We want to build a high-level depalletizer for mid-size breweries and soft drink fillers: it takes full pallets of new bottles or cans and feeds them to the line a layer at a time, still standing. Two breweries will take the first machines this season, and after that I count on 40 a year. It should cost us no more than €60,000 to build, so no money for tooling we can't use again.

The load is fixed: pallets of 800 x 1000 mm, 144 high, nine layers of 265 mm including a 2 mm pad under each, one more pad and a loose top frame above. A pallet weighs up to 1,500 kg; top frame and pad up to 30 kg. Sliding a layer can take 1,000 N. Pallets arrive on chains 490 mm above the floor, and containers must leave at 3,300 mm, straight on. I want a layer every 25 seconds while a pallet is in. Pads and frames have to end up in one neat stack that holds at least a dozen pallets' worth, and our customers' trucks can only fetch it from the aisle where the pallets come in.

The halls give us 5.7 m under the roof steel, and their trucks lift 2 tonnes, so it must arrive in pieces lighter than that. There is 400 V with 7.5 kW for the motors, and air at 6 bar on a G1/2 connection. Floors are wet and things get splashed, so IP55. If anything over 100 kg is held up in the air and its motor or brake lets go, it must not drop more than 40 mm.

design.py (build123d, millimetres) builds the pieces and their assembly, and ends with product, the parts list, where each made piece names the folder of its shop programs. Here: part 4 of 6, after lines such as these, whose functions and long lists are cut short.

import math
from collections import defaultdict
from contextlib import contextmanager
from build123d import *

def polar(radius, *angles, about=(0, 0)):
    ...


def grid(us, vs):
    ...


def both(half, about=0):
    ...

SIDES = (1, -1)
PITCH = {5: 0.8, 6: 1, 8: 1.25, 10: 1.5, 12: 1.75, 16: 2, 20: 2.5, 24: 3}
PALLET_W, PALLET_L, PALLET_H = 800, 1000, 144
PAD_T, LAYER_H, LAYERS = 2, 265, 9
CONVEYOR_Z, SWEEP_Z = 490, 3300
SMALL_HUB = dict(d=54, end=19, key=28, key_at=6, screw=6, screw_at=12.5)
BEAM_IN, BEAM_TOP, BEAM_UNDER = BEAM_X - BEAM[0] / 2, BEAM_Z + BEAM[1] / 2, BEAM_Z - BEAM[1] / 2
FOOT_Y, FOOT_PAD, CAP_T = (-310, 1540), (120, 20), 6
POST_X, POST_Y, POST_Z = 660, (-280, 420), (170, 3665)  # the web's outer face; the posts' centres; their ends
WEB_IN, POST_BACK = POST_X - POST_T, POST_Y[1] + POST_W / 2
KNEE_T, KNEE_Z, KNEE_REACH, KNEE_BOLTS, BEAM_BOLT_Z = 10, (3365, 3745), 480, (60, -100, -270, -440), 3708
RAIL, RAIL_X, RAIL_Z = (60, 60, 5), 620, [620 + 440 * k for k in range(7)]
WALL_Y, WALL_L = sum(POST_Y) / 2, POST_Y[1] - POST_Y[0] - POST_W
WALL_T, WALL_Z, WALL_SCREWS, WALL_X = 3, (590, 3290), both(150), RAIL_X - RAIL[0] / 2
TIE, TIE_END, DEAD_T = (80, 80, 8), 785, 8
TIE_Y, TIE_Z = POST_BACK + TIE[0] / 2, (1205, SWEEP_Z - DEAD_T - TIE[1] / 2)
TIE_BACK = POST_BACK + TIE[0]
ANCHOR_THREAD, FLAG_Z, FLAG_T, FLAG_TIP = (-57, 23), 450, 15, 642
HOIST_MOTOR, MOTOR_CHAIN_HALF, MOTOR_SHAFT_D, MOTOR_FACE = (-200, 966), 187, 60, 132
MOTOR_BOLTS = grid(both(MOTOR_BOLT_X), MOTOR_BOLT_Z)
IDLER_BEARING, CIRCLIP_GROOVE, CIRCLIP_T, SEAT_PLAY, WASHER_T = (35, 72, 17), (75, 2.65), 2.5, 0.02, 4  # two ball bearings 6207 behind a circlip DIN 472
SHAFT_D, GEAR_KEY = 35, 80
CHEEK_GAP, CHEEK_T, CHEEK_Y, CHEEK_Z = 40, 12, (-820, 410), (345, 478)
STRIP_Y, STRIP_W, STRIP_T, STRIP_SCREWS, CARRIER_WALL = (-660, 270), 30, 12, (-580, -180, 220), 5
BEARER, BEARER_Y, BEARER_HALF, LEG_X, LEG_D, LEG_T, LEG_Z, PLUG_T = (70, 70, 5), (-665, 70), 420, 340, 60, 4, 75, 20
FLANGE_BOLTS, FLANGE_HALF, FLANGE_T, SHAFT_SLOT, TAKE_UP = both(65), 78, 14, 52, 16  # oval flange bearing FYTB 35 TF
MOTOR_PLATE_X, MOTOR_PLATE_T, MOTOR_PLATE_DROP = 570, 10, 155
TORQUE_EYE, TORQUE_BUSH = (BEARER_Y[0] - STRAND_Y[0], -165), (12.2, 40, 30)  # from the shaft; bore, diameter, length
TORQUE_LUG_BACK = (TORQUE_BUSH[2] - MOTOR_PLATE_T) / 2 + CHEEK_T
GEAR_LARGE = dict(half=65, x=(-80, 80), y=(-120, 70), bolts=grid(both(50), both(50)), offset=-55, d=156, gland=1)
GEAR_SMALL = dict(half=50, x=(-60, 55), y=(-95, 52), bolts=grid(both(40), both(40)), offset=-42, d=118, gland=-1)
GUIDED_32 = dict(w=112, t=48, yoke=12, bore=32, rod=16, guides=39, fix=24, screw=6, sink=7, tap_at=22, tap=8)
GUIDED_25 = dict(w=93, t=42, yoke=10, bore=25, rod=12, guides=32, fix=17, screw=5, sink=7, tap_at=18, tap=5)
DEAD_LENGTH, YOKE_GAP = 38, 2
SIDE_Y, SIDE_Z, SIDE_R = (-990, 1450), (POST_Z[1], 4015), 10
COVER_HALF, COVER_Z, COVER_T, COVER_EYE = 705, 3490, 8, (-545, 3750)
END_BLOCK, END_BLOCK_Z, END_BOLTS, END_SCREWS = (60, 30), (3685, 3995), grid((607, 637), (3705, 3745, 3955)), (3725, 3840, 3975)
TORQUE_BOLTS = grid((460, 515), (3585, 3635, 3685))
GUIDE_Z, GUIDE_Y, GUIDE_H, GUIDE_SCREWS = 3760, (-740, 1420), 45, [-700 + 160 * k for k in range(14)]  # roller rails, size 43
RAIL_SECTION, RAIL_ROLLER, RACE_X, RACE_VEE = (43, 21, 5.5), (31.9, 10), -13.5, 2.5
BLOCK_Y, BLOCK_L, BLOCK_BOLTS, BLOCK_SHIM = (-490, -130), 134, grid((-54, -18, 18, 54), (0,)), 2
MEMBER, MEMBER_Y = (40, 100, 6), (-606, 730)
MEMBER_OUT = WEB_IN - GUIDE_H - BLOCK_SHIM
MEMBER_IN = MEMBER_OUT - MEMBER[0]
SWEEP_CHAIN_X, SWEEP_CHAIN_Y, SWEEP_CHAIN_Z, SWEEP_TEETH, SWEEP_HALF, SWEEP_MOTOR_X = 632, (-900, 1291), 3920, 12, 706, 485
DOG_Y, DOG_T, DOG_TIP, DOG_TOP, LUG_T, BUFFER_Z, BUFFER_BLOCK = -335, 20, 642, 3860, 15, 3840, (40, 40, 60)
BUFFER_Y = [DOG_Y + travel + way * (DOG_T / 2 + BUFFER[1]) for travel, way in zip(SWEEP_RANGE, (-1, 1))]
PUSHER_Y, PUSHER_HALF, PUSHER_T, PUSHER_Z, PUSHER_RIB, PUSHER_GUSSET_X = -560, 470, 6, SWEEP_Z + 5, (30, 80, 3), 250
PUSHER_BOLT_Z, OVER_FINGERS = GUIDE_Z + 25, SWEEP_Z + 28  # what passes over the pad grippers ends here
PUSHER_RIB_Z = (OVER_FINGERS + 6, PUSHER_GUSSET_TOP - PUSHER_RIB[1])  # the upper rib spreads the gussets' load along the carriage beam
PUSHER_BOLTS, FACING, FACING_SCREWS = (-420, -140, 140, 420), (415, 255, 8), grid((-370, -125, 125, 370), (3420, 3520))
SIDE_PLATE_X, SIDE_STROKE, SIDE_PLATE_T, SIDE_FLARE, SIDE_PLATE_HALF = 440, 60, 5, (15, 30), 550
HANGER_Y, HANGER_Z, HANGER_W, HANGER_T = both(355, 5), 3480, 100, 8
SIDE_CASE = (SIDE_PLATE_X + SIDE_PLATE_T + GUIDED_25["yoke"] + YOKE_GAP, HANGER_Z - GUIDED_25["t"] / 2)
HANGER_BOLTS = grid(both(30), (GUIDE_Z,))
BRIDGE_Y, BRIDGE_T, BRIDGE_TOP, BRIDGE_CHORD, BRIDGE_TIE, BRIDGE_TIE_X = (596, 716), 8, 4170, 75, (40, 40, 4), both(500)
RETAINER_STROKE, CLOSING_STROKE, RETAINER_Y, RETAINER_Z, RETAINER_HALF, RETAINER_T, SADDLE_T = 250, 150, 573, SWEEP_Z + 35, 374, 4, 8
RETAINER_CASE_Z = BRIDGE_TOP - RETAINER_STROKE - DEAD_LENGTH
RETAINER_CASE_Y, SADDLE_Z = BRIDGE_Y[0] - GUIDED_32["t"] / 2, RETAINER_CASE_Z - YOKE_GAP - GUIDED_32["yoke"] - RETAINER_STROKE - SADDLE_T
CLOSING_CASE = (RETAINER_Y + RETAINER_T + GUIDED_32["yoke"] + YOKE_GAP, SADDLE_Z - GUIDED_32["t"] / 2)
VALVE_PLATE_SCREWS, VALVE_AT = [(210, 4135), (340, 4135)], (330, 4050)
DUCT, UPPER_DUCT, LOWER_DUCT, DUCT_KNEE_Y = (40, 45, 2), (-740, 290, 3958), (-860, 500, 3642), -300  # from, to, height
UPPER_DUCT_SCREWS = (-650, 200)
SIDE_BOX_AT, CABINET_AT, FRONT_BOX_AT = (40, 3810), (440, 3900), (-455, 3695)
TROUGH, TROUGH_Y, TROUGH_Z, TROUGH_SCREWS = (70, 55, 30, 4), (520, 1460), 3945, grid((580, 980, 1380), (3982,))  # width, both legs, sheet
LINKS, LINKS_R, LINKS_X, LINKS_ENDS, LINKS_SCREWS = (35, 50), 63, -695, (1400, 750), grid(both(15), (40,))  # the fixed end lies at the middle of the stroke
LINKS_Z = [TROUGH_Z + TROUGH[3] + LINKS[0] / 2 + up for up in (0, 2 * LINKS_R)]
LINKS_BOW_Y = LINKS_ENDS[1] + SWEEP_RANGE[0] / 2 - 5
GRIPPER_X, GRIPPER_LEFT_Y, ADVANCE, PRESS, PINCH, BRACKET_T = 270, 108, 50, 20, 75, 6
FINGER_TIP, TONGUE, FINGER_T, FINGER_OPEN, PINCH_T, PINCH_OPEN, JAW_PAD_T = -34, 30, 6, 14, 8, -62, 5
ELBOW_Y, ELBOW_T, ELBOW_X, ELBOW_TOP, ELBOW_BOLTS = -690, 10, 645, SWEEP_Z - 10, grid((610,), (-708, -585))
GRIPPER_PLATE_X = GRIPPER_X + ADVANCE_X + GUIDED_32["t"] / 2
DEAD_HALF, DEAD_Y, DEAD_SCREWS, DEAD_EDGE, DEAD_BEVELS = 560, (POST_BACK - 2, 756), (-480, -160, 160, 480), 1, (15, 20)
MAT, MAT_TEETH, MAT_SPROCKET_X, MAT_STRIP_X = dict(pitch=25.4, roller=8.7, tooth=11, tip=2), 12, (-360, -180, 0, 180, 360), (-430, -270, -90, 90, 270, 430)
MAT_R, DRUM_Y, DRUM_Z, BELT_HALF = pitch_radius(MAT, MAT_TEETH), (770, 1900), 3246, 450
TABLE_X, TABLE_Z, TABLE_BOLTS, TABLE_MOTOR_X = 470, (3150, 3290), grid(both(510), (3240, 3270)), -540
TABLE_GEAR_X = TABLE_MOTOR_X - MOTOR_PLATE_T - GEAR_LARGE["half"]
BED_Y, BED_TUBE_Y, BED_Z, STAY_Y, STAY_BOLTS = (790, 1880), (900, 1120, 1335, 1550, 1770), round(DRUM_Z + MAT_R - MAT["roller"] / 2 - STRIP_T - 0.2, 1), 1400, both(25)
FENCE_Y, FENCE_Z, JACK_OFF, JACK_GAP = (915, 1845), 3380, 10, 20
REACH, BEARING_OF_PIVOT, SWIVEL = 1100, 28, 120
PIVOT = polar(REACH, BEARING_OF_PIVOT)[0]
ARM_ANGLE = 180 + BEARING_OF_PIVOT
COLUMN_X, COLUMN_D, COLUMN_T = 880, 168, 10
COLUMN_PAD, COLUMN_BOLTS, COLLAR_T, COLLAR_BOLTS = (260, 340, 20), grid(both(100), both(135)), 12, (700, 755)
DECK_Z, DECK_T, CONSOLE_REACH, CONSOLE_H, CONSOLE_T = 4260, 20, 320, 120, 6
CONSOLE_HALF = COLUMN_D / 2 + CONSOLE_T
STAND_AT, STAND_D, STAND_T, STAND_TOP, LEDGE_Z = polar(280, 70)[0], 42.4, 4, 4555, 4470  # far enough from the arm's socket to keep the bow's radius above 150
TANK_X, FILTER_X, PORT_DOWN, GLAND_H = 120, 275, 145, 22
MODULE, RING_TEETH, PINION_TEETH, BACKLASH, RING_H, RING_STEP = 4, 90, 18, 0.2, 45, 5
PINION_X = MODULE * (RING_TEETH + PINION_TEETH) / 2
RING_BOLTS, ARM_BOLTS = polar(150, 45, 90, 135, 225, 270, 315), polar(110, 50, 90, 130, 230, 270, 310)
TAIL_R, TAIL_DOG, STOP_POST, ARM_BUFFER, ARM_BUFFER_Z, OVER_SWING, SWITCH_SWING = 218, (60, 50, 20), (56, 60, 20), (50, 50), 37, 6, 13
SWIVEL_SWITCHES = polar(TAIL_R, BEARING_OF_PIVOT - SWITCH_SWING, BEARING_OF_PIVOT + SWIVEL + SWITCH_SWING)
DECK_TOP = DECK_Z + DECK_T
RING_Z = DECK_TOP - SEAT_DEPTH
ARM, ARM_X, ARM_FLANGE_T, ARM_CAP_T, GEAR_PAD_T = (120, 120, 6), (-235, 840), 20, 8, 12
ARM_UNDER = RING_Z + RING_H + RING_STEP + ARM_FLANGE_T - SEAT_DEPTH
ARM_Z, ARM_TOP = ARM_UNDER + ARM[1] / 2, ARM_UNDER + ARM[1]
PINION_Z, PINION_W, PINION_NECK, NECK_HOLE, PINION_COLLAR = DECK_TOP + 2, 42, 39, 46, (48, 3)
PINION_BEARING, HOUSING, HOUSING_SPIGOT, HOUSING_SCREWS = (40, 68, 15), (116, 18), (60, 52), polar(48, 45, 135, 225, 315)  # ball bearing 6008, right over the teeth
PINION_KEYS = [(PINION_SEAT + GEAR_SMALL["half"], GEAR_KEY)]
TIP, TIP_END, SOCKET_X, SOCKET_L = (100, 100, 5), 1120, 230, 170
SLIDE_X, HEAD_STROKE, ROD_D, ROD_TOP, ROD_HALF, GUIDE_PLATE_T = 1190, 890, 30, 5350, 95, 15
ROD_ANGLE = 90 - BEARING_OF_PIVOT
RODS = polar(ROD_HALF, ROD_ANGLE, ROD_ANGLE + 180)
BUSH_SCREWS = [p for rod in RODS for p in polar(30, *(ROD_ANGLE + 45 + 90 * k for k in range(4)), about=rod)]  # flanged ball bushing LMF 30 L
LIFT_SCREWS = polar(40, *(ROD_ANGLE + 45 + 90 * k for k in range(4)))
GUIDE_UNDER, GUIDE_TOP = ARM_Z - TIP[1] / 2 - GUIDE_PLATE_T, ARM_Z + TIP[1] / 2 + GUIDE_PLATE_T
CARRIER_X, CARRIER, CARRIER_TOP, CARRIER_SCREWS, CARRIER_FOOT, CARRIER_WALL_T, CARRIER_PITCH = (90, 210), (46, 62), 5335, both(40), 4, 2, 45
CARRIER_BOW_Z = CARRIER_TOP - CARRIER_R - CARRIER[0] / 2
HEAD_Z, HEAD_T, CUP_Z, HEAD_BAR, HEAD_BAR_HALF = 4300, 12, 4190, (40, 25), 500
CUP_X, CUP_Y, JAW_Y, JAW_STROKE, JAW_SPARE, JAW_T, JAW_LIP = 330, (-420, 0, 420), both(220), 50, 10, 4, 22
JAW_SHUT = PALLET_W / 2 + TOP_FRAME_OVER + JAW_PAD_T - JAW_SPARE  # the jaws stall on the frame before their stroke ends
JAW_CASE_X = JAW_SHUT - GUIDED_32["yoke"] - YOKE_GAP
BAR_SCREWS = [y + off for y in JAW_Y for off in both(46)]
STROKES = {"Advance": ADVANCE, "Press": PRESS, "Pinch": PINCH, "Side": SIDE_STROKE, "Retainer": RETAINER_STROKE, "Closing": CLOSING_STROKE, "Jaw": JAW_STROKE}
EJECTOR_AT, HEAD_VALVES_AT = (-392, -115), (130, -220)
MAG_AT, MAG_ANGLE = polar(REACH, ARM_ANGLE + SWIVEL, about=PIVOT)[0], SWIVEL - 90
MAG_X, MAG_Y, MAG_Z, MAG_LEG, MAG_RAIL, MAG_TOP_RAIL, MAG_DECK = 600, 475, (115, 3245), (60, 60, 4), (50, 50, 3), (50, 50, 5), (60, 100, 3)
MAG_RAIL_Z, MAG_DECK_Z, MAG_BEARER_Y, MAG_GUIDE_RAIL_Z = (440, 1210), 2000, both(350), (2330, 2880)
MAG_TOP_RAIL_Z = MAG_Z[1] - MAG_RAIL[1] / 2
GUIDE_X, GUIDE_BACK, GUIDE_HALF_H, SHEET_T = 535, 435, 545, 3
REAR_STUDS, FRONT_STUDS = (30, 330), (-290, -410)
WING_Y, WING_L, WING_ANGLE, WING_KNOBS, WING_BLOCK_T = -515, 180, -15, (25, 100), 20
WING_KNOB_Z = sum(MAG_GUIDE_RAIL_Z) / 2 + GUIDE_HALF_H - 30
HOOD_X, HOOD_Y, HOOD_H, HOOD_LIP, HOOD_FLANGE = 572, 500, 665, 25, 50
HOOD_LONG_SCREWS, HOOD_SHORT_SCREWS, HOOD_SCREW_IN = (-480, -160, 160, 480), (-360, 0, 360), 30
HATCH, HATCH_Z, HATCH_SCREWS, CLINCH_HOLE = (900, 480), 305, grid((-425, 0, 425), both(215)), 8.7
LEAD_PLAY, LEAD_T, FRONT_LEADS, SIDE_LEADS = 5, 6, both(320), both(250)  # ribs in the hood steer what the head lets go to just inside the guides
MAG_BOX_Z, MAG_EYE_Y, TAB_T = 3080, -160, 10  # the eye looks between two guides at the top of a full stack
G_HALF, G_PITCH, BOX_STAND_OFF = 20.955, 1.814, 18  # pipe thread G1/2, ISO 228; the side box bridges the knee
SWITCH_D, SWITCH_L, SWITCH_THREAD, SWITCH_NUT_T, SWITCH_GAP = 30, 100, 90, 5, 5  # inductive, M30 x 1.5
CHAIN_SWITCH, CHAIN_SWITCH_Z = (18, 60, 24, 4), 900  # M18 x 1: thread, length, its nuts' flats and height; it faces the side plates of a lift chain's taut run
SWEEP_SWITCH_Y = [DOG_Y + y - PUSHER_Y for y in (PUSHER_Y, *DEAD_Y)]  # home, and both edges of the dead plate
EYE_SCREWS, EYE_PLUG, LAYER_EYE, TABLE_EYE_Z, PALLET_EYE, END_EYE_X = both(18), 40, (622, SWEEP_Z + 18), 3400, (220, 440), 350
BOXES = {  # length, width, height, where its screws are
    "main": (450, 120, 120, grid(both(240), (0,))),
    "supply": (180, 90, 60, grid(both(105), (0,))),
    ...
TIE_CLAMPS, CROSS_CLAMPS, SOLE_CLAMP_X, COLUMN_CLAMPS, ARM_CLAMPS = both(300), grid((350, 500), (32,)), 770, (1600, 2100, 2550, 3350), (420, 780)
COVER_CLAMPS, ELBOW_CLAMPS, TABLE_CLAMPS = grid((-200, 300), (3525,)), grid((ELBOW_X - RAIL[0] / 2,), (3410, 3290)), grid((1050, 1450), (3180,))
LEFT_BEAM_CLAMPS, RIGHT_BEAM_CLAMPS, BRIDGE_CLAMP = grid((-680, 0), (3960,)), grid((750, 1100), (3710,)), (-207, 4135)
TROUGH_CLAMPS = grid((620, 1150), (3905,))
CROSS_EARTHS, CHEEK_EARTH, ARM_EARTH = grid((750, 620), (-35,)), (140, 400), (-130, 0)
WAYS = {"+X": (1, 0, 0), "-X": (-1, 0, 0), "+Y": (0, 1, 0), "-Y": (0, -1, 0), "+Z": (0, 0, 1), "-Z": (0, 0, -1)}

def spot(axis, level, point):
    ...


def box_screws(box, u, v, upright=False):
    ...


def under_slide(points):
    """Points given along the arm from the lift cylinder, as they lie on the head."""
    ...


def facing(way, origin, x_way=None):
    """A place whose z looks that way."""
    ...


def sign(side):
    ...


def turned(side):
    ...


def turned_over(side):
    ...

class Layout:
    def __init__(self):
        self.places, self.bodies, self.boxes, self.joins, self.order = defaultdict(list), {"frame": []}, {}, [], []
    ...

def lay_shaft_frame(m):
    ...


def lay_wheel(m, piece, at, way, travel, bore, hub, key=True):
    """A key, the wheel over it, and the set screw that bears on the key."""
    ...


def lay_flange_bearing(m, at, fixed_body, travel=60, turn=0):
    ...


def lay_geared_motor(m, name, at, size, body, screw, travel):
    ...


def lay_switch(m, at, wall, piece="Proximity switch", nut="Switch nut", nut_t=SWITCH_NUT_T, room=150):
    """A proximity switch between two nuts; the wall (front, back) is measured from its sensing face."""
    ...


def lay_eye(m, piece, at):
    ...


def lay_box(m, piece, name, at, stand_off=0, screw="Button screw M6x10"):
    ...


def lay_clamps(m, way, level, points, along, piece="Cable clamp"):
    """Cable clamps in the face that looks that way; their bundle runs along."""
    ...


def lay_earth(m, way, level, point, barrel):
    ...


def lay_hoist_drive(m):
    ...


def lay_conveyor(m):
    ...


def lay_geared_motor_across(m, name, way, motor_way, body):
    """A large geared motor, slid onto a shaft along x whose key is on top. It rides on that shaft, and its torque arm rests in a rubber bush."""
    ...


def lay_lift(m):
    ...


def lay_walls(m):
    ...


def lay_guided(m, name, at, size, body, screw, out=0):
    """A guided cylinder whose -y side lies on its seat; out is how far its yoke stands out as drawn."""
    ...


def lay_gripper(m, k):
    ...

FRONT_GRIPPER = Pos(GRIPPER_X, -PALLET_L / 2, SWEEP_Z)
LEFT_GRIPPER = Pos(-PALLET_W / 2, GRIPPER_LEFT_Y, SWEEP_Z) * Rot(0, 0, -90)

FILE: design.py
def lay_side_beams(m):
    with m.on(LEFT_GRIPPER):
        m.put("Gripper bracket", way="+Y")
    m.screws("Button screw M5x16", "+X", WALL_T + BRACKET_T - WALL_X, [(WALL_Y + y, RAIL_Z[-1]) for y in WALL_SCREWS])
    with m.on(LEFT_GRIPPER):
        lay_gripper(m, 1)
    for side, name in zip(SIDES, ("Right side beam", "Left side beam")):
        out = sign(side) + "X"
        with m.group(name.lower(), travel=200):
            m.put(name, Pos(side * POST_X, 0, 0))
            m.put("Guide rail" if side > 0 else "Floating rail", Pos(side * WEB_IN, 0, GUIDE_Z) * turned_over(side), sign(-side) + "X", 150)
            m.screws("Countersunk screw M8x12", sign(-side) + "X", side * (WEB_IN - RAIL_SECTION[2]), grid(GUIDE_SCREWS, (GUIDE_Z,)))
        m.screws("Hex bolt M8x20", out, side * (POST_X + KNEE_T), [(y + off, BEAM_BOLT_Z) for y in POST_Y for off in KNEE_BOLTS])
        lay_clamps(m, out, side * POST_X, RIGHT_BEAM_CLAMPS if side > 0 else LEFT_BEAM_CLAMPS + TROUGH_CLAMPS, "+Y")
    m.put("Carrier trough", Pos(-POST_X, 0, TROUGH_Z), "-X")
    m.screws("Button screw M6x12", "-X", -POST_X - TROUGH[3], TROUGH_SCREWS)
    for y in SWEEP_SWITCH_Y:
        tip = DOG_TIP + SWITCH_GAP
        lay_switch(m, facing("+X", (-tip, y, BUFFER_Z)), (WEB_IN - tip, POST_X - tip))
    with m.group("front gripper", "-Z", 150):
        elbow, behind = m.put("Gripper elbow", Pos(0, ELBOW_Y, 0)), ELBOW_Y + ELBOW_T + RAIL[1] / 2
        upright = m.put("Elbow post", Pos(ELBOW_X - RAIL[0] / 2, behind, 0), "+Y", weld=[elbow])
        arm = m.put("Elbow arm", Pos(0, behind, ELBOW_TOP - RAIL[1] / 2), "+Y", weld=[elbow, upright])
        m.put("Elbow foot", Pos(0, 0, SIDE_Z[0]), weld=[elbow, upright])
        with m.on(FRONT_GRIPPER):
            m.put("Gripper plate", Pos(GRIPPER_PLATE_X - GRIPPER_X, 0, 0), "+Y", weld=[elbow, arm])
            lay_gripper(m, 2)
        lay_clamps(m, "+Y", behind + RAIL[1] / 2, ELBOW_CLAMPS, "+Z")
    m.screws("Hex bolt M8x20", "-Z", SIDE_Z[0] - ELBOW_T, ELBOW_BOLTS, 500)


def lay_table(m):
    outside, under, jack = TABLE_X + CHEEK_T, TABLE_Z[0] - RAIL[1] / 2, DRUM_Y[1] - FLANGE_HALF
    with m.group("table frame", "+Y", 1000):
        front = m.put("Table front", Pos(0, TIE_BACK, 0))
        cheeks = [m.put("Table cheek", Pos(x, 0, 0), "+Y", weld=[front]) for x in (TABLE_X, -outside)]
        for y in BED_TUBE_Y:
            m.put("Bed tube", Pos(0, y, BED_Z - RAIL[1] / 2), weld=cheeks)
        bearer = m.put("Table bearer", Pos(0, STAY_Y, under), "-Z", weld=cheeks)
        for side in SIDES:
            m.put("Table stay", Pos(side * POST_X, STAY_Y, 0) * turned(side), sign(side) + "X", weld=[bearer])
        stub = m.put("Motor stub", Pos(0, DRUM_Y[1] - TORQUE_EYE[0], DRUM_Z - MOTOR_PLATE_DROP + BEARER[1] / 2), "-X", weld=cheeks[1:])
        m.put("Torque lug", Pos(TABLE_MOTOR_X + TORQUE_LUG_BACK - CHEEK_T, DRUM_Y[1] - TORQUE_EYE[0], DRUM_Z), "-X", weld=[stub])
        for side, cheek in zip(SIDES, cheeks):
            m.put("Jack lug", Pos(side * outside, jack - JACK_GAP, DRUM_Z) * turned_over(side), sign(side) + "X", 30, weld=[cheek])
    m.screws("Cap screw M8x20", "+Y", TIE_BACK + CHEEK_T, TABLE_BOLTS)
    lay_clamps(m, "-X", -outside, TABLE_CLAMPS, "+Y")
    for side, piece in zip(SIDES, ("Photo eye", "Reflector")):
        m.screws("Hex bolt M8x20", sign(side) + "X", side * (POST_X + KNEE_T), [(STAY_Y + y, BEAM_BOLT_Z) for y in STAY_BOLTS])
        lay_eye(m, piece, facing(sign(-side) + "X", (side * POST_X, STAY_Y, TABLE_EYE_Z), "+Y"))
    for name, y in zip(("Nose drum", "Head drum"), DRUM_Y):
        with m.group(name.lower(), travel=200, body=name.lower()):
            m.put(name + " shaft", facing("+X", (0, y, DRUM_Z)))
            for x in MAT_SPROCKET_X:
                lay_wheel(m, "Mat sprocket", facing("+X", (x, y, DRUM_Z)), "+Z", outside - x + 80, SHAFT_D, SMALL_HUB)
            for side in SIDES:
                lay_flange_bearing(m, facing(sign(side) + "X", (side * outside, y, DRUM_Z)), "frame", 220)
            if name == "Head drum":
                m.put("Key 10x8x80", facing("+X", (TABLE_GEAR_X, y, DRUM_Z)), travel=30)
        for side in SIDES:
            bolts = [(y + off, DRUM_Z) for off in FLANGE_BOLTS]
            m.screws("Hex bolt M12x45" if name == "Head drum" else "Hex bolt M12x30", sign(side) + "X", side * (outside + FLANGE_T), bolts, washer=12)
            if name == "Head drum":
                m.screws("Lock nut M12", sign(-side) + "X", side * TABLE_X, bolts, 20)
    jacks = grid(both(outside + JACK_OFF), (DRUM_Z,))
    m.screws("Nut M8", "-Y", jack - JACK_GAP - CHEEK_T, jacks, 20)
    m.screws("Hex bolt M8x50", "-Y", jack - 50, jacks)
    with m.on(Pos(TABLE_GEAR_X, DRUM_Y[1], DRUM_Z)):
        lay_geared_motor_across(m, "Table", "-X", "-Y", "head drum")
    for x in MAT_STRIP_X:
        m.put("Mat strip", Pos(x, 0, BED_Z))
    m.screws("Countersunk screw M5x20", "+Z", BED_Z + STRIP_T, grid(MAT_STRIP_X, BED_TUBE_Y))
    m.put("Discharge belt", facing("+X", (0, DRUM_Y[0], DRUM_Z), "+Y"), "threaded")
    m.put("Dead plate", Pos(0, 0, SWEEP_Z))
    m.screws("Countersunk screw M6x16", "+Z", SWEEP_Z, grid(DEAD_SCREWS, (TIE_Y,)))


def lay_sweep_carriage(m):
    behind = PUSHER_Y - PUSHER_T
    with m.group("sweep carriage", "+Y", 2800, "sweep carriage"):
        beam = m.put("Carriage beam", Pos(0, behind - MEMBER[0] / 2, GUIDE_Z))
        members = []
        for side in SIDES:
            members.append(m.put("Carriage member", Pos(side * (MEMBER_IN + MEMBER[0] / 2), 0, GUIDE_Z) * turned_over(side), sign(side) + "X", weld=[beam]))
            dog = m.put("Chain dog", Pos(0, DOG_Y - side * DOG_T / 2, 0) * turned(side), weld=members[-1:])
            m.put("Chain lug", Pos(side * SWEEP_CHAIN_X, DOG_Y, 0), weld=[dog])
        bridge = m.put("Bridge plate", Pos(0, BRIDGE_Y[0], 0), weld=members)
        ties = [m.put("Bridge tie", Pos(x, 0, BRIDGE_TOP - BRIDGE_CHORD / 2), "+Y", weld=[bridge]) for x in BRIDGE_TIE_X]
        bridge = m.put("Bridge plate", Pos(0, BRIDGE_Y[1], 0), "+Y", weld=members + ties)
        m.put("Carrier shelf", Pos(0, 0, LINKS_Z[1] - LINKS[0] / 2), "+Y", weld=[bridge])
        for y in BRIDGE_Y:
            lay_clamps(m, "+Y", y + BRIDGE_T, [BRIDGE_CLAMP], "+X")
        with m.group("pusher", "-Z", 200):
            sheet = m.put("Pusher plate", Pos(0, PUSHER_Y, 0))
            ribs = [m.put("Pusher rib", Pos(0, behind - PUSHER_RIB[0] / 2, z + PUSHER_RIB[1] / 2), "-Y", weld=[sheet]) for z in PUSHER_RIB_Z]
            for x in both(PUSHER_GUSSET_X):
                m.put("Pusher gusset", Pos(x - PUSHER_T / 2, behind, 0), "-Y", weld=[sheet, *ribs])
            m.put("Pusher facing", Pos(0, PUSHER_Y, 0), "+Y")
            m.screws("Countersunk screw M6x16", "+Y", PUSHER_Y + FACING[2], FACING_SCREWS)
        m.screws("Button screw M6x12", "+Y", PUSHER_Y, grid(PUSHER_BOLTS, (PUSHER_BOLT_Z,)))
        for k, side in enumerate(SIDES, 1):
            with m.on(Pos(0, sum(HANGER_Y) / 2, 0) * turned(side)):
                ys = both((HANGER_Y[1] - HANGER_Y[0]) / 2)
                for y in ys:
                    m.put("Plate hanger", Pos(MEMBER_IN, y, 0), "-X")
                    lay_guided(m, "Side", facing("-X", (SIDE_CASE[0], y, SIDE_CASE[1]), "+Y"), GUIDED_25, f"side plate {k}", "Cap screw M5x40")
                m.screws("Button screw M6x16", "-X", MEMBER_IN - HANGER_T, [(y + off, z) for y in ys for off, z in HANGER_BOLTS])
                with m.on(body=f"side plate {k}"):
                    m.put("Side plate", Pos(SIDE_PLATE_X, 0, 0), "-X")
                    m.screws("Countersunk screw M5x12", "-X", SIDE_PLATE_X, [(y + off, SIDE_CASE[1]) for y in ys for off in both(GUIDED_25["tap_at"])])
        yoke = both(GUIDED_32["tap_at"])
        lay_guided(m, "Retainer", facing("-Z", (0, RETAINER_CASE_Y, RETAINER_CASE_Z)), GUIDED_32, "retainer", "Cap screw M6x50", RETAINER_STROKE)
        with m.on(body="retainer"):
            m.put("Retainer saddle", Pos(0, 0, SADDLE_Z), "-Z")
            m.screws("Countersunk screw M8x20", "-Z", SADDLE_Z, grid(yoke, (RETAINER_CASE_Y,)))
            lay_guided(m, "Closing", facing("-Y", (0, *CLOSING_CASE), "-X"), GUIDED_32, "closing", "Cap screw M6x50")
        with m.on(body="closing"):
            m.put("Retainer", Pos(0, RETAINER_Y, 0), "-Y")
            m.screws("Button screw M8x14", "-Y", RETAINER_Y, grid(yoke, CLOSING_CASE[1:]))
        m.put("Valve plate", Pos(0, BRIDGE_Y[0], 0), "-Y")
        m.screws("Button screw M6x16", "-Y", BRIDGE_Y[0] - CAP_T, VALVE_PLATE_SCREWS)
        lay_box(m, "Retainer valve", "cage", facing("-Y", (VALVE_AT[0], BRIDGE_Y[0] - CAP_T, VALVE_AT[1]), "+X"))
        for side in SIDES:
            for y in BLOCK_Y:
                m.put("Block shim", Pos(side * MEMBER_OUT, y, GUIDE_Z) * turned_over(side), sign(side) + "X", 30)
                m.put("Guide block", Pos(side * WEB_IN, y, GUIDE_Z) * turned_over(side), sign(side) + "X", 60)
            m.screws("Cap screw M8x20", sign(-side) + "X", side * (MEMBER_OUT - MEMBER[2]), [(at + y, GUIDE_Z + z) for at in BLOCK_Y for y, z in BLOCK_BOLTS], 70)
    ends = [(Pos(LINKS_X, y, z), body) for y, z, body in zip(LINKS_ENDS, LINKS_Z, ("frame", "sweep carriage"))]
    m.unit([("Sweep carrier bow", Pos(LINKS_X, LINKS_BOW_Y, sum(LINKS_Z) / 2), "sweep carrier"), *(("Sweep carrier end", *end) for end in ends)], "+Z", 200)
    for at, body in ends:
        with m.on(at, body):
            m.screws("Button screw M5x10", "+Z", 3 - LINKS[0] / 2, LINKS_SCREWS)


def lay_sweep_drive(m):
    (front, back), z = SWEEP_CHAIN_Y, SWEEP_CHAIN_Z
    for k, side in enumerate(SIDES, 1):
        out, inward = sign(side) + "X", sign(-side) + "X"
        for y, way in zip(BUFFER_Y, (-1, 1)):
            x = side * (WEB_IN - BUFFER_BLOCK[0] / 2)
            m.put("Buffer block", Pos(x, y, BUFFER_Z) * turned(way), inward)
            m.screws("Button screw M8x25", out, side * POST_X, [(y + way * off, BUFFER_Z) for off in (28, 48)])
            m.put("Buffer", facing(sign(-way) + "Y", (x, y, BUFFER_Z)), sign(-way) + "Y", 30)
        at = facing("+X", (side * SWEEP_CHAIN_X, back, z))
        m.unit([("Idler sleeve", at), ("Sweep idler", at, f"sweep idler {k}")], inward, 120)
        m.screws("Hex bolt M16x65", inward, side * (WEB_IN - CHEEK_GAP), [(back, z)])
        m.put("Nut M16", facing(out, (side * POST_X, back, z)), out, 30)
    with m.group("sweep shaft", "-Y", 300, "sweep shaft"):
        m.put("Sweep shaft", facing("+X", (0, front, z)))
        m.put("Key 10x8x80", facing("+X", (SWEEP_MOTOR_X, front, z)), travel=30)
        m.put("Torque bracket", Pos(0, SIDE_Y[0], 0), "+X", 300, "frame")
        at = facing("-X", (SWEEP_MOTOR_X, front, z), "-Z")
        m.unit([("Sweep motor", at, "frame"), ("Sweep motor output", facing("-X", (SWEEP_MOTOR_X, front, z)))], "-X", 1300)
        with m.on(at, "frame"):
            m.screws("Cap screw M8x140", "+Z", GEAR_LARGE["half"], GEAR_LARGE["bolts"])
        for side in SIDES:
            lay_wheel(m, "Sweep sprocket", facing(sign(-side) + "X", (side * SWEEP_CHAIN_X, front, z)), "-Z", 110, SHAFT_D, SMALL_HUB)
    for side in SIDES:
        out = sign(side) + "X"
        with m.on(body="sweep shaft"):
            lay_flange_bearing(m, facing(out, (side * POST_X, front, z), "-Y"), "frame")
        bolts = [(front, z + off) for off in FLANGE_BOLTS]
        m.screws("Hex bolt M12x40", out, side * (POST_X + FLANGE_T), bolts, washer=12)
        m.screws("Lock nut M12", sign(-side) + "X", side * WEB_IN, bolts, 20)
        m.put("Sweep chain", facing("+X", (side * SWEEP_CHAIN_X, front, z), "+Y"), "threaded")
        m.put("End block", Pos(side * (WEB_IN - END_BLOCK[0] / 2), SIDE_Y[0] + END_BLOCK[1] / 2, 0) * turned(side), "-Y")
        m.screws("Button screw M8x20", out, side * POST_X, grid((SIDE_Y[0] + END_BLOCK[1] / 2,), END_SCREWS))
    face = SIDE_Y[0] - COVER_T
    with m.group("front cover", "-Y", 200):
        m.put("Front cover", Pos(0, SIDE_Y[0], 0))
        at = facing("+Y", spot("Y", SIDE_Y[0], FRONT_BOX_AT), "+X")
        m.put("Front terminal box", at, "+Y")
        m.boxes["Front terminal box"] = at, "front"
        m.screws("Button screw M8x20", "-Y", face, box_screws("front", *FRONT_BOX_AT))
        lay_clamps(m, "+Y", SIDE_Y[0], COVER_CLAMPS, "+X")
    m.screws("Button screw M10x25", "-Y", face, [(side * x, z) for side in SIDES for x, z in END_BOLTS])
    m.screws("Button screw M8x16", "-Y", face, TORQUE_BOLTS)
    lay_box(m, "Valve cabinet", "valves", facing("-X", (-POST_X, CABINET_AT[0], CABINET_AT[1] - BOXES["valves"][3][0][1]), "-Y"))
    lay_box(m, "Side terminal box", "side", facing("+X", (POST_X, *SIDE_BOX_AT), "+Y"), BOX_STAND_OFF, "Button screw M6x30")


def lay_column(m):
    foot = BEAM_TOP + COLUMN_PAD[2]
    stops = [Rot(0, 0, ARM_ANGLE + swing) * Pos(-TAIL_R, side * (TAIL_DOG[0] / 2 + ARM_BUFFER[1]), 0) * turned(side) for side, swing in zip(SIDES, (-OVER_SWING, SWIVEL + OVER_SWING))]
    with m.group("column", "+X", 400):
        base = m.put("Column foot", Pos(COLUMN_X, PIVOT[1], foot))
        column = m.put("Column", Pos(COLUMN_X, PIVOT[1], 0), weld=[base])
        for z in TIE_Z:
            m.put("Column collar", Pos(COLUMN_X, PIVOT[1], z + TIE[1] / 2), travel=DECK_Z - z, weld=[column])
        with m.on(Pos(*PIVOT, DECK_Z)):
            deck = m.put("Console deck", weld=[column])
            stand = m.put("Stand pipe", Pos(*STAND_AT, STAND_TOP - DECK_Z), weld=[deck])
            m.put("Stand ledge", Pos(*STAND_AT, LEDGE_Z - DECK_Z) * Rot(0, 0, BEARING_OF_PIVOT), weld=[stand])
            for at in stops:
                m.put("Stop post", at * Pos(0, 0, DECK_T), weld=[deck])
            cheeks = [m.put("Console cheek", Pos(0, y, 0), "+X", weld=[deck, column]) for y in (-CONSOLE_HALF, CONSOLE_HALF - CONSOLE_T)]
            m.put("Console end", Pos(CONSOLE_REACH - CONSOLE_T, 0, 0), "+X", weld=[deck, *cheeks])
    m.screws("Hex bolt M16x40", "+Z", foot + COLUMN_PAD[2], [(COLUMN_X + x, PIVOT[1] + y) for x, y in COLUMN_BOLTS])
    for z in TIE_Z:
        m.screws("Hex bolt M8x25", "+Z", z + TIE[1] / 2 + COLLAR_T, grid(COLLAR_BOLTS, (TIE_Y,)), washer=8)
    lay_clamps(m, "+Y", PIVOT[1] + COLUMN_D / 2, grid((COLUMN_X,), COLUMN_CLAMPS), "+Z", "Column clamp")
    for piece, x, (_, _, z), ys in (("Upper duct", POST_X, UPPER_DUCT, UPPER_DUCT_SCREWS), ("Lower duct", POST_X + KNEE_T, LOWER_DUCT, [y + DUCT_KNEE_Y for y in POST_Y])):
        m.put(piece, Pos(x + DUCT[0] / 2, 0, z), "+X", 60)
        m.screws("Button screw M6x10", "+X", x + DUCT[2], grid(ys, (z,)))
    with m.on(Pos(*PIVOT, 0)):
        m.unit([("Slewing gear ring", Pos(0, 0, RING_Z)), ("Slewing inner ring", Pos(0, 0, RING_Z) * Rot(0, 0, ARM_ANGLE), "arm")], "+Z", 350)
        m.screws("Cap screw M12x40", "-Z", DECK_Z, RING_BOLTS)
        m.put("Conduit gland", Pos(*STAND_AT, STAND_TOP), travel=50, clamp=["Stand pipe-1"])
        m.put("Air receiver", Pos(TANK_X, 0, DECK_Z), "-Z", 150)
        m.put("Filter regulator", Pos(FILTER_X, 0, DECK_Z), "-Z", 150)
        tip = ARM_UNDER - TAIL_DOG[1] - SWITCH_GAP
        for x, y in SWIVEL_SWITCHES:
            lay_switch(m, Pos(x, y, tip), (tip - DECK_TOP, tip - DECK_Z))
        for at in stops:
            with m.on(at):
                m.put("Arm buffer", facing("-Y", (0, 0, DECK_TOP + ARM_BUFFER_Z)), "-Y", 30)


ARM_PLACE = Pos(*PIVOT, 0) * Rot(0, 0, ARM_ANGLE)


def lay_pinion(m):
    under = ARM_UNDER - HOUSING[1]
    with m.group("pinion", "-Z", 320):
        housing = m.put("Pinion housing", Pos(0, 0, under))
        outer, inner = m.unit([("Pinion bearing", Pos(0, 0, under)), ("Pinion bearing ring", Pos(0, 0, under), "pinion")], "-Z", 30)
        m.joins.append([outer, housing, "press"])
        with m.on(body="pinion"):
            m.put("Pinion shaft", Pos(0, 0, PINION_Z), "-Z", 320, press=[inner])
            m.put("Key 10x8x80", Pos(0, 0, PINION_Z + PINION_KEYS[0][0]), "+X", 30)
    m.screws("Countersunk screw M6x25", "-Z", under, HOUSING_SCREWS)


def lay_arm(m):
    with m.on(ARM_PLACE, "arm"):
        with m.group("arm", travel=350):
            beam = m.put("Arm tube", Pos(0, 0, ARM_Z))
            m.put("Arm flange", Pos(0, 0, ARM_UNDER - ARM_FLANGE_T), "-Z", weld=[beam])
            m.put("Gear pad", Pos(PINION_X, 0, ARM_TOP), weld=[beam])
            m.put("Loop socket", Pos(SOCKET_X, (ARM[0] + STAND_D) / 2, STAND_TOP), "+Y", weld=[beam])
            m.put("Arm cap", Pos(ARM_X[0] - ARM_CAP_T, 0, ARM_Z), "-X", weld=[beam])
            cap = m.put("Arm cap", Pos(ARM_X[1], 0, ARM_Z), "+X", weld=[beam])
            tip = m.put("Arm tip", Pos(0, 0, ARM_Z), "+X", weld=[cap])
            m.put("Lower guide plate", Pos(SLIDE_X, 0, GUIDE_UNDER), "-Z", weld=[tip])
            m.put("Upper guide plate", Pos(SLIDE_X, 0, GUIDE_TOP - GUIDE_PLATE_T), weld=[tip])
            m.put("Tail dog", Pos(-TAIL_R - TAIL_DOG[2] / 2, 0, ARM_UNDER), "-Z", weld=[beam])
            with m.on(Pos(PINION_X, 0, 0)):
                lay_pinion(m)
            lay_clamps(m, "-Y", -ARM[0] / 2, grid(ARM_CLAMPS, (ARM_Z,)), "+X")
            lay_earth(m, "+Z", ARM_TOP, ARM_EARTH, "-Y")
        m.screws("Cap screw M12x40", "+Z", ARM_UNDER, ARM_BOLTS)
        seat = ARM_TOP + GEAR_PAD_T
        middle, top = seat + GEAR_SMALL["half"], seat + 2 * GEAR_SMALL["half"] + 0.5
        with m.on(Pos(PINION_X, 0, 0)):
            lay_geared_motor(m, "Swivel", Pos(0, 0, middle), GEAR_SMALL, "pinion", "Cap screw M8x110", 150)
            with m.on(body="pinion"):
                m.put("Pinion washer", Pos(0, 0, top), travel=30)
                m.screws("Cap screw M8x20", "+Z", top + WASHER_T, [(0, 0)])
        m.put("Conduit gland", Pos(SOCKET_X, (ARM[0] + STAND_D) / 2, STAND_TOP), travel=50, clamp=["Loop socket-1"])
        lay_box(m, "Arm terminal box", "arm", Pos(0, 0, ARM_TOP))
        with m.on(Pos(SLIDE_X, 0, 0)):
            for rod in RODS:
                m.put("Ball bushing", Pos(*rod, GUIDE_UNDER) * Rot(0, 0, ROD_ANGLE) * facing("-Z", (0, 0, 0)), "-Z", 130)
            m.screws("Cap screw M6x20", "-Z", GUIDE_UNDER - 10, BUSH_SCREWS)
            at = Pos(0, 0, GUIDE_UNDER + GUIDE_PLATE_T) * Rot(0, 0, ROD_ANGLE)
            m.unit([("Lift cylinder", at), ("Lift piston", at, "head")], "+Z", 250)
            m.screws("Cap screw M8x30", "-Z", GUIDE_UNDER, LIFT_SCREWS, 100)
            for rod in RODS:
                m.put("Guide rod", Pos(*rod, HEAD_Z), travel=250, body="head")


def lay_head(m):
    under = HEAD_Z - HEAD_T
    with m.group("head", [[0, 0, -15], [0, -1700, 0]], body="head"):
        m.put("Head plate", Pos(0, 0, HEAD_Z))
        for x in both(CUP_X):
            m.put("Cup bar", Pos(x, 0, HEAD_Z))
            m.screws("Cap screw M6x35", "+Z", HEAD_Z + HEAD_BAR[1], grid((x,), BAR_SCREWS))
            for y in CUP_Y:
                m.unit([("Cup stem", Pos(x, y, HEAD_Z)), ("Suction cup", Pos(x, y, CUP_Z))], "-Z", 60)
        for k, (side, y) in enumerate(grid(SIDES, JAW_Y), 1):
            with m.on(Pos(0, y, under - GUIDED_32["t"] / 2) * turned(side)):
                lay_guided(m, "Jaw", facing("+X", (JAW_CASE_X, 0, 0), "-Y"), GUIDED_32, f"jaw {k}", "Cap screw M6x50", JAW_STROKE)
                with m.on(Pos(JAW_SHUT + JAW_STROKE, 0, 0), f"jaw {k}"):
                    jaw = m.put("Frame jaw", way="+X")
                    m.screws("Button screw M8x14", "+X", JAW_T, grid(both(GUIDED_32["tap_at"]), (0,)))
                    m.put("Jaw pad", Pos(-JAW_PAD_T, 0, CUP_Z + 16 - under + GUIDED_32["t"] / 2), "-X", 20, glue=[jaw])
        m.put("Vacuum ejector", Pos(*EJECTOR_AT, HEAD_Z))
        lay_box(m, "Head valve block", "head", Pos(*HEAD_VALVES_AT, HEAD_Z), screw="Button screw M6x16")
    with m.on(body="head"):
        m.screws("Cap screw M12x35", "-Z", under, under_slide([(0, 0), *RODS]))
    with m.on(ARM_PLACE * Pos(SLIDE_X, 0, 0), "arm"):
        ends = [("Cable chain foot", Pos(CARRIER_X[0], 0, GUIDE_UNDER + GUIDE_PLATE_T), "arm"), ("Cable chain run", Pos(CARRIER_X[1], 0, HEAD_Z) * turned(-1), "head")]
        m.unit([("Cable chain bow", Pos(sum(CARRIER_X) / 2, 0, CARRIER_BOW_Z), "head carrier"), *ends], "+Z", 900)
        for _, at, body in ends:
            with m.on(at, body):
                m.screws("Button screw M6x16", "+Z", CARRIER_FOOT, grid((0,), CARRIER_SCREWS))


MAG_PLACE = Pos(*MAG_AT, 0) * Rot(0, 0, MAG_ANGLE)


def lay_magazine(m):
    stud_x, middle, leg, eye = GUIDE_X + SHEET_T, sum(MAG_GUIDE_RAIL_Z) / 2, -MAG_X - MAG_LEG[0] / 2, MAG_GUIDE_RAIL_Z[1] + MAG_RAIL[1] / 2
    with m.on(MAG_PLACE), m.group("magazine", "+X", 1500):
        legs, decks = {}, []
        for side in SIDES:
            with m.group(f"magazine side {2 - (side > 0)}", sign(side) + "X"):
                for end in SIDES:
                    legs[side, end] = m.put("Magazine leg", Pos(side * MAG_X, end * MAG_Y, 0))
                    m.put("Leg plate", Pos(side * MAG_X, end * MAG_Y, MAG_Z[0]), "-Z", weld=[legs[side, end]])
                pair, out = [legs[side, end] for end in SIDES], sign(side) + "X"
                for z in MAG_RAIL_Z + MAG_GUIDE_RAIL_Z:
                    rail = m.put("Short rail", Pos(side * MAG_X, 0, z), out, weld=pair)
                    for y in (REAR_STUDS + FRONT_STUDS) * (z in MAG_GUIDE_RAIL_Z):
                        m.put("Guide stud", Pos(side * stud_x, y, z) * turned(side), sign(-side) + "X", weld=[rail])
                if side < 0:
                    m.put("Eye plate", Pos(-MAG_X, MAG_EYE_Y, eye), travel=30, weld=[rail])
                    m.put("Leg box plate", Pos(leg, MAG_Y, MAG_BOX_Z), out, weld=[legs[side, 1]])
                    m.put("Wing block", Pos(-GUIDE_X, 0, WING_KNOB_Z) * turned_over(side), "-Y", weld=[legs[side, -1]])
                decks.append(m.put("Short deck beam", Pos(side * MAG_X, 0, MAG_DECK_Z), out, weld=pair))
                m.put("Short top rail", Pos(side * MAG_X, 0, MAG_TOP_RAIL_Z) * turned(side), out, weld=pair)
        for y in MAG_BEARER_Y:
            m.put("Long deck beam", Pos(0, y, MAG_DECK_Z), "-Z", weld=decks)
        for end in SIDES:
            pair, out = [legs[side, end] for side in SIDES], sign(end) + "Y"
            for z in MAG_RAIL_Z:
                m.put("Long rail", Pos(0, end * MAG_Y, z), out, weld=pair)
            m.put("Long deck beam", Pos(0, end * MAG_Y, MAG_DECK_Z), out, weld=pair)
            m.put("Long top rail", Pos(0, end * MAG_Y, MAG_TOP_RAIL_Z) * turned(end), out, weld=pair)
        for x, y in grid(both(MAG_X), both(MAG_Y)):
            m.put("Magazine foot", Pos(x, y, 0) * Rot(0, 0, math.degrees(math.atan2(-y, -x))), "-Z", 60)
        for side, (piece, studs) in grid(SIDES, (("Corner guide", REAR_STUDS), ("Wing guide", FRONT_STUDS))):
            wing = studs is FRONT_STUDS
            m.put("Left wing guide" if wing and side < 0 else piece, Pos(side * GUIDE_X, 0, middle) * turned_over(side), "-Y" if wing else "+Y", 600)
            m.screws("Button screw M8x16", sign(-side) + "X", side * GUIDE_X, grid(studs, MAG_GUIDE_RAIL_Z))
        with m.on(Pos(-GUIDE_X, WING_Y, WING_KNOB_Z) * Rot(0, 0, -WING_ANGLE)):
            m.screws("Star knob", "-Y", 0, [(-along, 0) for along in WING_KNOBS], 20)
        with m.on(Pos(0, 0, MAG_Z[1])):
            with m.group("hood"):
                sides = [m.put("Hood side", turned(side) * Pos(HOOD_X, 0, 0)) for side in SIDES]
                for (side, panel), (y, z) in grid(list(zip(SIDES, sides)), HATCH_SCREWS):
                    m.put("Clinch nut", turned(side) * facing("-X", (HOOD_X, y, HATCH_Z + z)), sign(-side) + "X", 10, press=[panel])
                for end in SIDES:
                    front = m.put("Hood front", turned(end) * Pos(0, HOOD_Y, 0), sign(end) + "Y", weld=sides)
                    for x in FRONT_LEADS:
                        m.put("Front lead-in", turned(end) * Pos(x - LEAD_T / 2, HOOD_Y, 0), sign(-end) + "Y", weld=[front])
                for (side, panel), y in grid(list(zip(SIDES, sides)), SIDE_LEADS):
                    m.put("Side lead-in", turned(side) * Pos(HOOD_X, y - LEAD_T / 2, 0), sign(-side) + "X", weld=[panel])
            for side in SIDES:
                with m.on(turned(side)):
                    m.screws("Button screw M5x10", "+Z", SHEET_T, grid(HOOD_LONG_SCREWS, (HOOD_Y - HOOD_SCREW_IN,)) + grid((HOOD_X + HOOD_SCREW_IN,), HOOD_SHORT_SCREWS))
                    m.put("Hood hatch", Pos(HOOD_X + SHEET_T, 0, HATCH_Z), "+X")
                    for piece, corner in (("Button screw M6x12", False), ("Star knob", True)):
                        m.screws(piece, "+X", HOOD_X + 2 * SHEET_T, [(y, HATCH_Z + z) for y, z in HATCH_SCREWS if (y != 0 and z > 0) == corner], 20)
        lay_box(m, "Magazine terminal box", "magazine", facing("-X", (leg - TAB_T, MAG_Y, MAG_BOX_Z)))
        lay_eye(m, "Pallet eye", facing("+Z", (-MAG_X, MAG_EYE_Y, eye + TAB_T), "-Y"))
        lay_eye(m, "Pallet eye", facing("+Z", (-MAG_X, MAG_EYE_Y, MAG_DECK_Z + MAG_DECK[1] / 2), "-Y"))


LOAD_TOP = CONVEYOR_Z + PALLET_H + LAYERS * LAYER_H


def lay_load(m):
    with m.on(MAG_PLACE):
        m.put("Pallet", Pos(0, 0, MAG_DECK_Z + MAG_DECK[1] / 2) * Rot(0, 0, 90), "-Y", 1200, rests=["Long deck beam-1", "Long deck beam-2"])
    with m.group("load", "-Y", 1600, "lift carriage"):
        below = m.put("Pallet", Pos(0, 0, CONVEYOR_Z))
        m.joins += [[below, f"Fork-{k}", "rests"] for k in (1, 2)]
        for k in range(LAYERS):
            z = CONVEYOR_Z + PALLET_H + k * LAYER_H
            below = m.put("Layer pad", Pos(0, 0, z), rests=[below])
            if k < LAYERS - 1:
                below = m.put("Bottle layer", Pos(0, 0, z + PAD_T), rests=[below])
        m.put("Bottle layer", Pos(0, 0, z + PAD_T), body="top layer")
        with m.on(body="top frame"):
            below = m.put("Layer pad", Pos(0, 0, LOAD_TOP))
            m.put("Top frame", Pos(0, 0, LOAD_TOP + PAD_T), rests=[below])


def lay_out():
    m = Layout()
    for stage in (lay_shaft_frame, lay_hoist_drive, lay_conveyor, lay_lift, lay_walls, lay_side_beams, lay_table, lay_sweep_carriage,
                  lay_sweep_drive, lay_column, lay_arm, lay_head, lay_magazine, lay_load):
        stage(m)
    return m


STEEL, S355, C45, ALLOY = "mild steel S235", "structural steel S355", "steel C45", "alloy steel 42CrMo4"

STAINLESS, ALUMINIUM, ACETAL, HDPE, RUBBER = "stainless steel 304", "aluminium 6061-T6", "acetal (POM)", "HDPE", "rubber NBR"
GREY, LIGHT, DARK, BLACK, MOTOR = "#808284 paint", "#c6c8ca paint", "#3c3d3f paint", "#1d1e1f paint", "#6f7377 paint"
BRIGHT, ZINC, BLACKENED, WHITE, BLACK_PLASTIC, EARTH = "steel", "zinc steel", "blackened steel", "white plastic", "black plastic", "#9bb83a plastic"

HOIST_DRIVE = "geared motor, helical-bevel 70:1, 400 V 4 kW, with brake and encoder"
BELT_DRIVE = "geared motor, helical-bevel 38:1, 400 V 1.1 kW, hollow shaft"
TABLE_DRIVE = "geared motor, helical-bevel 24:1, 400 V 1.1 kW, hollow shaft"
SWEEP_DRIVE = "geared motor, helical-bevel 18:1, 400 V 0.75 kW, hollow shaft, with brake and encoder"
SWIVEL_DRIVE = "geared motor, helical-bevel 30:1, 400 V 0.55 kW, hollow shaft, with brake and encoder"
CATCH = "locking air cylinder 50 x 15 with two switches, hardened bolt 36 with flats, extended by its spring"
LIFT = "compact air cylinder 63 x 890 with spring-applied rod lock, cushions, pilot check valves and switches"
SLEWING = "sealed ball slewing bearing, 90 outer teeth of module 4"
IDLER = "idler sprocket 12B-1 on a sealed ball bearing"
CUP = "bellows suction cup 50 on a sprung stem"
ROLLER_GUIDE = "roller guide, size 43: self-aligning master rail, floating rail and their sliders"
SWEEP_CARRIER = "cable chain 35 x 50, radius 63, 1000 long, with end brackets"
HEAD_CARRIER = "cable chain 46 x 62, radius 60, 2040 long, with end brackets"
STANDARDS = {"Cap screw": "ISO4762", "Hex bolt": "ISO4017", "Button screw": "ISO7380", "Countersunk screw": "ISO10642", "Set screw": "ISO4026"}


def made(material, finish, *names):
    return {name: {"folder": name.lower().replace(" ", "_").replace("-", "_"), "material": material, "finish": finish} for name in names}


def bought(what, grams, finish, material="steel", **more):
    return {"bought": what, "grams": grams, "finish": finish, "material": material, **more}


def taps(way, level, d, depth, points=((0, 0),), pitch=None):
    mouths = [spot(way[1], level, point) for point in points]
    return [{"male": False, "d": d, "pitch": pitch or PITCH[d], "from": tuple(p), "to": tuple(p - Vector(WAYS[way]) * depth)} for p in mouths]


def stud(d, start, end, pitch=None):
    return [{"male": True, "d": d, "pitch": pitch or PITCH[d], "from": (0, 0, start), "to": (0, 0, end)}]


def foot_thread(under):
    return stud(20, under, under + 45)


def guided(name, size, case, yoke, fittings="switches"):
    what = f"guided air cylinder {size['bore']} x {STROKES[name]}, with {fittings}"
    threads = taps("+Z", YOKE_GAP + size["yoke"], size["tap"], size["yoke"], grid(both(size["tap_at"]), (0,)))
    return {name + " cylinder": bought(what, case, "aluminium", ALUMINIUM), name + " yoke": bought(what, yoke, BRIGHT, threads=threads)}


PIECES = {
    **made(STEEL, GREY, "Cross beam", "Base beam", "Front post", "Left front post", "Right rear post", "Left rear post", "Wall rail", "Lower tie", "Lift back beam", "Lift side beam",
           "Fork", "Strip carrier", "Bed tube", "Table bearer", "Motor stub", "Magazine leg", "Long rail", "Short rail", "Long top rail", "Short top rail",
           "Long deck beam", "Short deck beam", "Guide stud", "Guard stud", "Back rail", "Upper tie", "Motor flange", "Catch plate", "Catch cheek", "Switch flag",
           "Jack lug", "Leg box plate", "Eye plate", "Beam cap", "Foot pad", "Post sole", "Post gusset", "Knee plate", "Column pad", "Box plate", "Fork cap",
           "Fork plate", "Pallet stop", "Lift upright", "Conveyor cheek", "Motor plate", "Torque lug", "Table front", "Table cheek", "Table stay", "Gripper elbow",
           "Elbow foot", "Gripper plate", "Leg plate", "Hood front", "Hood side", "Chain guard", "Torque bracket", "Gripper bracket", "Corner guide", "Wing guide",
           "Pallet guide", "Elbow post", "Elbow arm", "Carrier trough", "Front lead-in", "Side lead-in",
           "Left wing guide", "Wing block"),
    **made(STEEL, LIGHT, "Front bearer", "Rear bearer", "Conveyor leg", "Carriage beam", "Carriage member", "Bridge tie", "Stand pipe", "Loop socket", "Arm tube",
           "Arm tip", "Column", "Leg plug", "Chain dog", "Chain lug", "Bridge plate", "Column foot", "Column collar", "Console deck", "Console cheek", "Console end",
           "Arm flange", "Gear pad", "Arm cap", "Lower guide plate", "Upper guide plate", "Front cover", "Valve plate", "Plate hanger", "Hood hatch",
           "Carrier shelf", "Stop post", "Stand ledge", "Tail dog", "Bearer lug"),
    **made(STEEL, BLACK, "Side wall", "Back wall"),
    **made(STEEL, DARK, "Right side beam", "Left side beam"),
    **made(STEEL, ZINC, "Track stop", "Anchor spacer", "Chain anchor", "Idler washer", "Pinion washer", "End block", "Buffer block", "Motor shim", "Guide spacer"),
    **made(S355, GREY, "Roller track", "Front track"),
    **made(STAINLESS, STAINLESS, "Pusher plate", "Pusher gusset", "Side plate", "Retainer", "Gripper finger", "Pinch jaw", "Dead plate", "Frame jaw", "Gripper slide",
           "Block shim", "Pusher rib", "Nose drum shaft", "Head drum shaft"),
    **made(ACETAL, WHITE, "Pusher facing"),
    **made(HDPE, WHITE, "Wear strip", "Mat strip"),
    **made(RUBBER, "black rubber", "Pinch pad", "Jaw pad"),
    **made(ALUMINIUM, "aluminium", "Head plate", "Cup bar", "Retainer saddle", "Upper duct", "Lower duct"),
    **made(C45, ZINC, "Drive shaft", "Front shaft", "Conveyor shaft", "Sweep shaft"),
    **made(C45, BLACKENED, "Hoist sprocket", "Drive sprocket", "Motor sprocket", "Catch wheel", "Idler sprocket", "Conveyor sprocket", "Sweep sprocket", "Idler axle",
           "Pinion housing"),
    **made(ALLOY, BLACKENED, "Pinion shaft"),
    "Machine foot": bought("levelling foot M20, 190 plate with a lug for an M16 floor anchor, with lock nut", 2600, BLACK, threads=foot_thread(BEAM_UNDER - FOOT_PAD[1])),
    "Conveyor foot": bought("levelling foot M20, 85 plate with a lug for an M10 floor anchor, with lock nut", 550, BLACK, threads=foot_thread(LEG_Z - PLUG_T)),
    "Magazine foot": bought("levelling foot M20, 150 plate with a lug for an M12 floor anchor, with lock nut", 1500, STAINLESS, threads=foot_thread(MAG_Z[0] - PLUG_T)),
    "Hoist motor": bought(HOIST_DRIVE, 115000, MOTOR, threads=taps("+Y", MOTOR_FACE, 16, 32, [(z, x) for x, z in MOTOR_BOLTS])),
    "Hoist motor output": bought(HOIST_DRIVE, 8500, BRIGHT),
    "Conveyor motor": bought(BELT_DRIVE, 27000, MOTOR),
    "Conveyor motor output": bought(BELT_DRIVE, 1700, BRIGHT),
    "Table motor": bought(TABLE_DRIVE, 27000, MOTOR),
    "Table motor output": bought(TABLE_DRIVE, 1700, BRIGHT),
    "Sweep motor": bought(SWEEP_DRIVE, 30000, MOTOR),
    "Sweep motor output": bought(SWEEP_DRIVE, 1700, BRIGHT),
    "Swivel motor": bought(SWIVEL_DRIVE, 18000, MOTOR),
    "Swivel motor output": bought(SWIVEL_DRIVE, 1400, BRIGHT),
    "Catch cylinder": bought(CATCH, 2600, LIGHT),
    "Catch bolt": bought(CATCH, 900, BRIGHT),
    "Pillow block": bought("pillow block bearing UCP 214", 5600, MOTOR, "cast iron"),
    "Pillow block ring": bought("pillow block bearing UCP 214", 1600, BRIGHT, threads=taps("+X", 45, 10, 10, [(0, 33)])),
    "Flange bearing": bought("oval flange bearing FYTB 35 TF", 1100, LIGHT, "cast iron"),
    "Flange bearing ring": bought("oval flange bearing FYTB 35 TF", 350, BRIGHT, threads=taps("+X", 23.5, 6, 6, [(0, 40)])),
    "Bearing outer ring": bought("sealed ball bearing 6207 2RS, 35 x 72 x 17", 190, BRIGHT),
    "Bearing inner ring": bought("sealed ball bearing 6207 2RS, 35 x 72 x 17", 100, BRIGHT),
    "Pinion bearing": bought("sealed ball bearing 6008 2RS, 40 x 68 x 15", 125, BRIGHT),
    "Pinion bearing ring": bought("sealed ball bearing 6008 2RS, 40 x 68 x 15", 70, BRIGHT),
    "Guide roller": bought("combined roller bearing 52.5 with stud 40", 680, BRIGHT, threads=taps("-Z", 0, 16, 28)),
    "Torque bush": bought("rubber bush 12 x 40 x 30 between steel sleeves", 110, "black rubber"),
    "Lift chain": bought("roller chain 16B-1, 269 links, its two connecting links included", 18500, BLACKENED),  # the anchor and its two bolts close the loop
    "Link chain": bought("roller chain 16B-1, 72 links", 4900, BLACKENED),
    "Motor chain": bought("roller chain 16B-1, 60 links", 4100, BLACKENED),
    "Conveyor chain": bought("roller chain 12B-1 of 19.05 mm pitch with straight plates, 130 links", 3200, BRIGHT),
    "Sweep chain": bought("roller chain 12B-1, 4591 mm long with its two connecting links", 5500, BLACKENED),
    "Conveyor idler": bought(IDLER, 600, BRIGHT),
    "Sweep idler": bought(IDLER, 300, BRIGHT),
    "Idler sleeve": bought(IDLER, 120, BRIGHT),
    "Discharge belt": bought("flat-top modular belt (mat chain) 900 wide, 101 links of 25.4 mm pitch, low-friction acetal, closed by a hinge rod", 14500, "#d0d2d4 plastic", ACETAL),
    "Mat sprocket": bought("sprocket for modular mat, 12 teeth, bore 35 with keyway", 120, BLACK_PLASTIC, "PA6", threads=taps("+X", SMALL_HUB["d"] / 2, 6, 6, [(0, SMALL_HUB["screw_at"])])),
    "Guide rail": bought(ROLLER_GUIDE, 6900, ZINC),
    "Floating rail": bought(ROLLER_GUIDE, 6300, ZINC),
    "Guide block": bought(ROLLER_GUIDE, 950, BRIGHT, threads=taps("-X", -GUIDE_H, 8, 13, BLOCK_BOLTS)),
    "Guide rod": bought("precision shaft 30 h6, hardened to 60 HRC, ground and chromed, one end tapped M12", 5800, "chrome", threads=taps("-Z", 0, 12, 26)),
    "Conduit gland": bought("swivelling conduit gland and clamp for 1 1/4 inch pipe", 60, WHITE, "PA6"),
    "Ball bushing": bought("long flanged linear ball bearing LMF 30 L UU", 680, BRIGHT),
    "Slewing gear ring": bought(SLEWING, 15500, BRIGHT, threads=taps("-Z", 0, 12, 28, RING_BOLTS)),
    "Slewing inner ring": bought(SLEWING, 10000, BRIGHT, threads=taps("+Z", RING_H + RING_STEP, 12, 28, ARM_BOLTS)),
    **guided("Advance", GUIDED_32, 1000, 550),
    **guided("Press", GUIDED_25, 560, 290),
    **guided("Pinch", GUIDED_25, 1050, 450, "switches and a port regulator"),
    **guided("Side", GUIDED_25, 920, 410),
    **guided("Retainer", GUIDED_32, 3000, 1400),
    **guided("Closing", GUIDED_32, 2000, 980),
    **guided("Jaw", GUIDED_32, 1080, 550, "switches and pilot check valves"),
    "Lift cylinder": bought(LIFT, 6950, "aluminium", ALUMINIUM, threads=taps("-Z", 0, 8, 16, polar(40, 45, 135, 225, 315))),
    "Lift piston": bought(LIFT, 2650, "chrome", threads=taps("-Z", HEAD_Z - GUIDE_UNDER - GUIDE_PLATE_T, 12, 26)),
    "Buffer": bought("rubber buffer 30 x 20, M8", 28, "black rubber", RUBBER, threads=stud(8, 0, -10)),
    "Arm buffer": bought("cellular polyurethane buffer 50 x 50, M10, 100 J", 90, "black rubber", RUBBER, threads=stud(10, 0, -15)),
    "Anchor bolt": bought("chain anchor bolt M12 for 16B-1, with lock nut", 190, ZINC, threads=stud(12, *ANCHOR_THREAD)),
    "Circlip": bought("circlip DIN 472 72 x 2.5", 18, BLACKENED, "spring steel", flexible=True),
    "Cable clamp": bought("lined cable clamp, three ways, on an M6 stud", 14, BLACK_PLASTIC, "PA6", threads=stud(6, 0, -6)),
    "Column clamp": bought("lined cable clamp, ten ways, on an M6 stud", 32, BLACK_PLASTIC, "PA6", threads=stud(6, 0, -6)),
    "Earth lug": bought("ring lug M6 for 6 mm2, with toothed face", 5, "chrome", "copper"),
    "Clinch nut": {"bought": "CLINCH M6"},
    "Star knob": bought("star knob 32 with an M6 x 12 stud", 16, BLACK_PLASTIC, "PA6", threads=stud(6, 0, -12)),
    "Air receiver": bought("air receiver 2 L, 10 bar", 2500, DARK, threads=stud(12, 0, 16)),
    "Filter regulator": bought("filter regulator G1/2 with automatic drain, dump valve and pressure switch", 1200, "aluminium", ALUMINIUM,
                               threads=[port for side in SIDES for port in taps(sign(side) + "Y", 32 * side, G_HALF, 14, [(0, -PORT_DOWN)], G_PITCH)] + stud(12, 0, 16)),
    "Vacuum ejector": bought("multi-stage vacuum ejector with filter, check valve, vacuum switch and a blow-off port on the cups' side", 900, LIGHT, ALUMINIUM, threads=stud(8, 0, -HEAD_T)),
    "Cup stem": bought(CUP, 90, "chrome", threads=stud(16, 0, HEAD_BAR[1] + 14)),
    "Suction cup": bought(CUP, 14, "black rubber", "silicone"),
    "Cable chain bow": bought(HEAD_CARRIER, 1100, BLACK_PLASTIC, "PA6"),
    "Cable chain foot": bought(HEAD_CARRIER, 440, BLACK_PLASTIC, "PA6"),
    "Cable chain run": bought(HEAD_CARRIER, 730, BLACK_PLASTIC, "PA6"),
    "Sweep carrier bow": bought(SWEEP_CARRIER, 700, BLACK_PLASTIC, "PA6"),
    "Sweep carrier end": bought(SWEEP_CARRIER, 40, BLACK_PLASTIC, "PA6"),
    "Main terminal box": bought("terminal box IP55 with earth bar and the connectors for the cabinet", 5000, DARK, ALUMINIUM),
    "Air inlet block": bought("air inlet block G1/2 with 24 V valve for the catch", 450, DARK, ALUMINIUM,
                              threads=taps("+Z", BOXES["valve"][2], G_HALF, 14, pitch=G_PITCH)),
    "Power supply": bought("power supply IP67, 400 V to 24 V DC, 240 W, fused and short-circuit proof", 1600, DARK, ALUMINIUM),
    "Side terminal box": bought("terminal box IP55, flat", 5000, GREY, ALUMINIUM),
    "Valve cabinet": bought("valve terminal 24 V in an IP55 cabinet", 6000, LIGHT, ALUMINIUM),
    "Arm terminal box": bought("terminal box IP55 with 24 V valve for the lift", 1500, BLACK_PLASTIC, ALUMINIUM),
    "Head valve block": bought("valve block 24 V for jaws, vacuum and blow-off, with sensor hub", 800, BLACK_PLASTIC, ALUMINIUM),
    "Magazine terminal box": bought("terminal box IP55", 3000, LIGHT, ALUMINIUM),
    "Retainer valve": bought("valve block 24 V, three 5/2 valves, regulator and sensor hub", 900, DARK, ALUMINIUM),
    "Front terminal box": bought("terminal box IP55 with two 24 V valves", 1200, GREY, ALUMINIUM, threads=taps("-Z", 0, 8, 16, BOXES["front"][3])),
    "Stop button": bought("emergency stop button, two channels, in its box", 350, "#c0281e plastic", "PC"),
    "Proximity switch": bought("inductive proximity switch M30, 24 V", 200, "chrome", threads=stud(SWITCH_D, 0, -SWITCH_THREAD, 1.5)),
    "Switch nut": bought("thin nut M30 x 1.5, 36 across flats", 17, "chrome", threads=taps("+Z", SWITCH_NUT_T, SWITCH_D, SWITCH_NUT_T, pitch=1.5)),
    "Chain switch": bought("inductive proximity switch M18, flush, range 8 mm, 24 V", 60, "chrome", threads=stud(CHAIN_SWITCH[0], 0, 10 - CHAIN_SWITCH[1], 1)),
    "Chain switch nut": bought("thin nut M18 x 1, 24 across flats", 7, "chrome", threads=taps("+Z", CHAIN_SWITCH[3], CHAIN_SWITCH[0], CHAIN_SWITCH[3], pitch=1)),
    "Sensor hub": bought("sensor hub IP67, 24 V", 400, BLACK_PLASTIC, "PA6"),
    "Layer eye": bought("through-beam photo sensor 24 V, emitter or receiver", 50, BLACK_PLASTIC, "PC"),
    "Photo eye": bought("retro-reflective photo sensor 24 V", 50, BLACK_PLASTIC, "PC"),
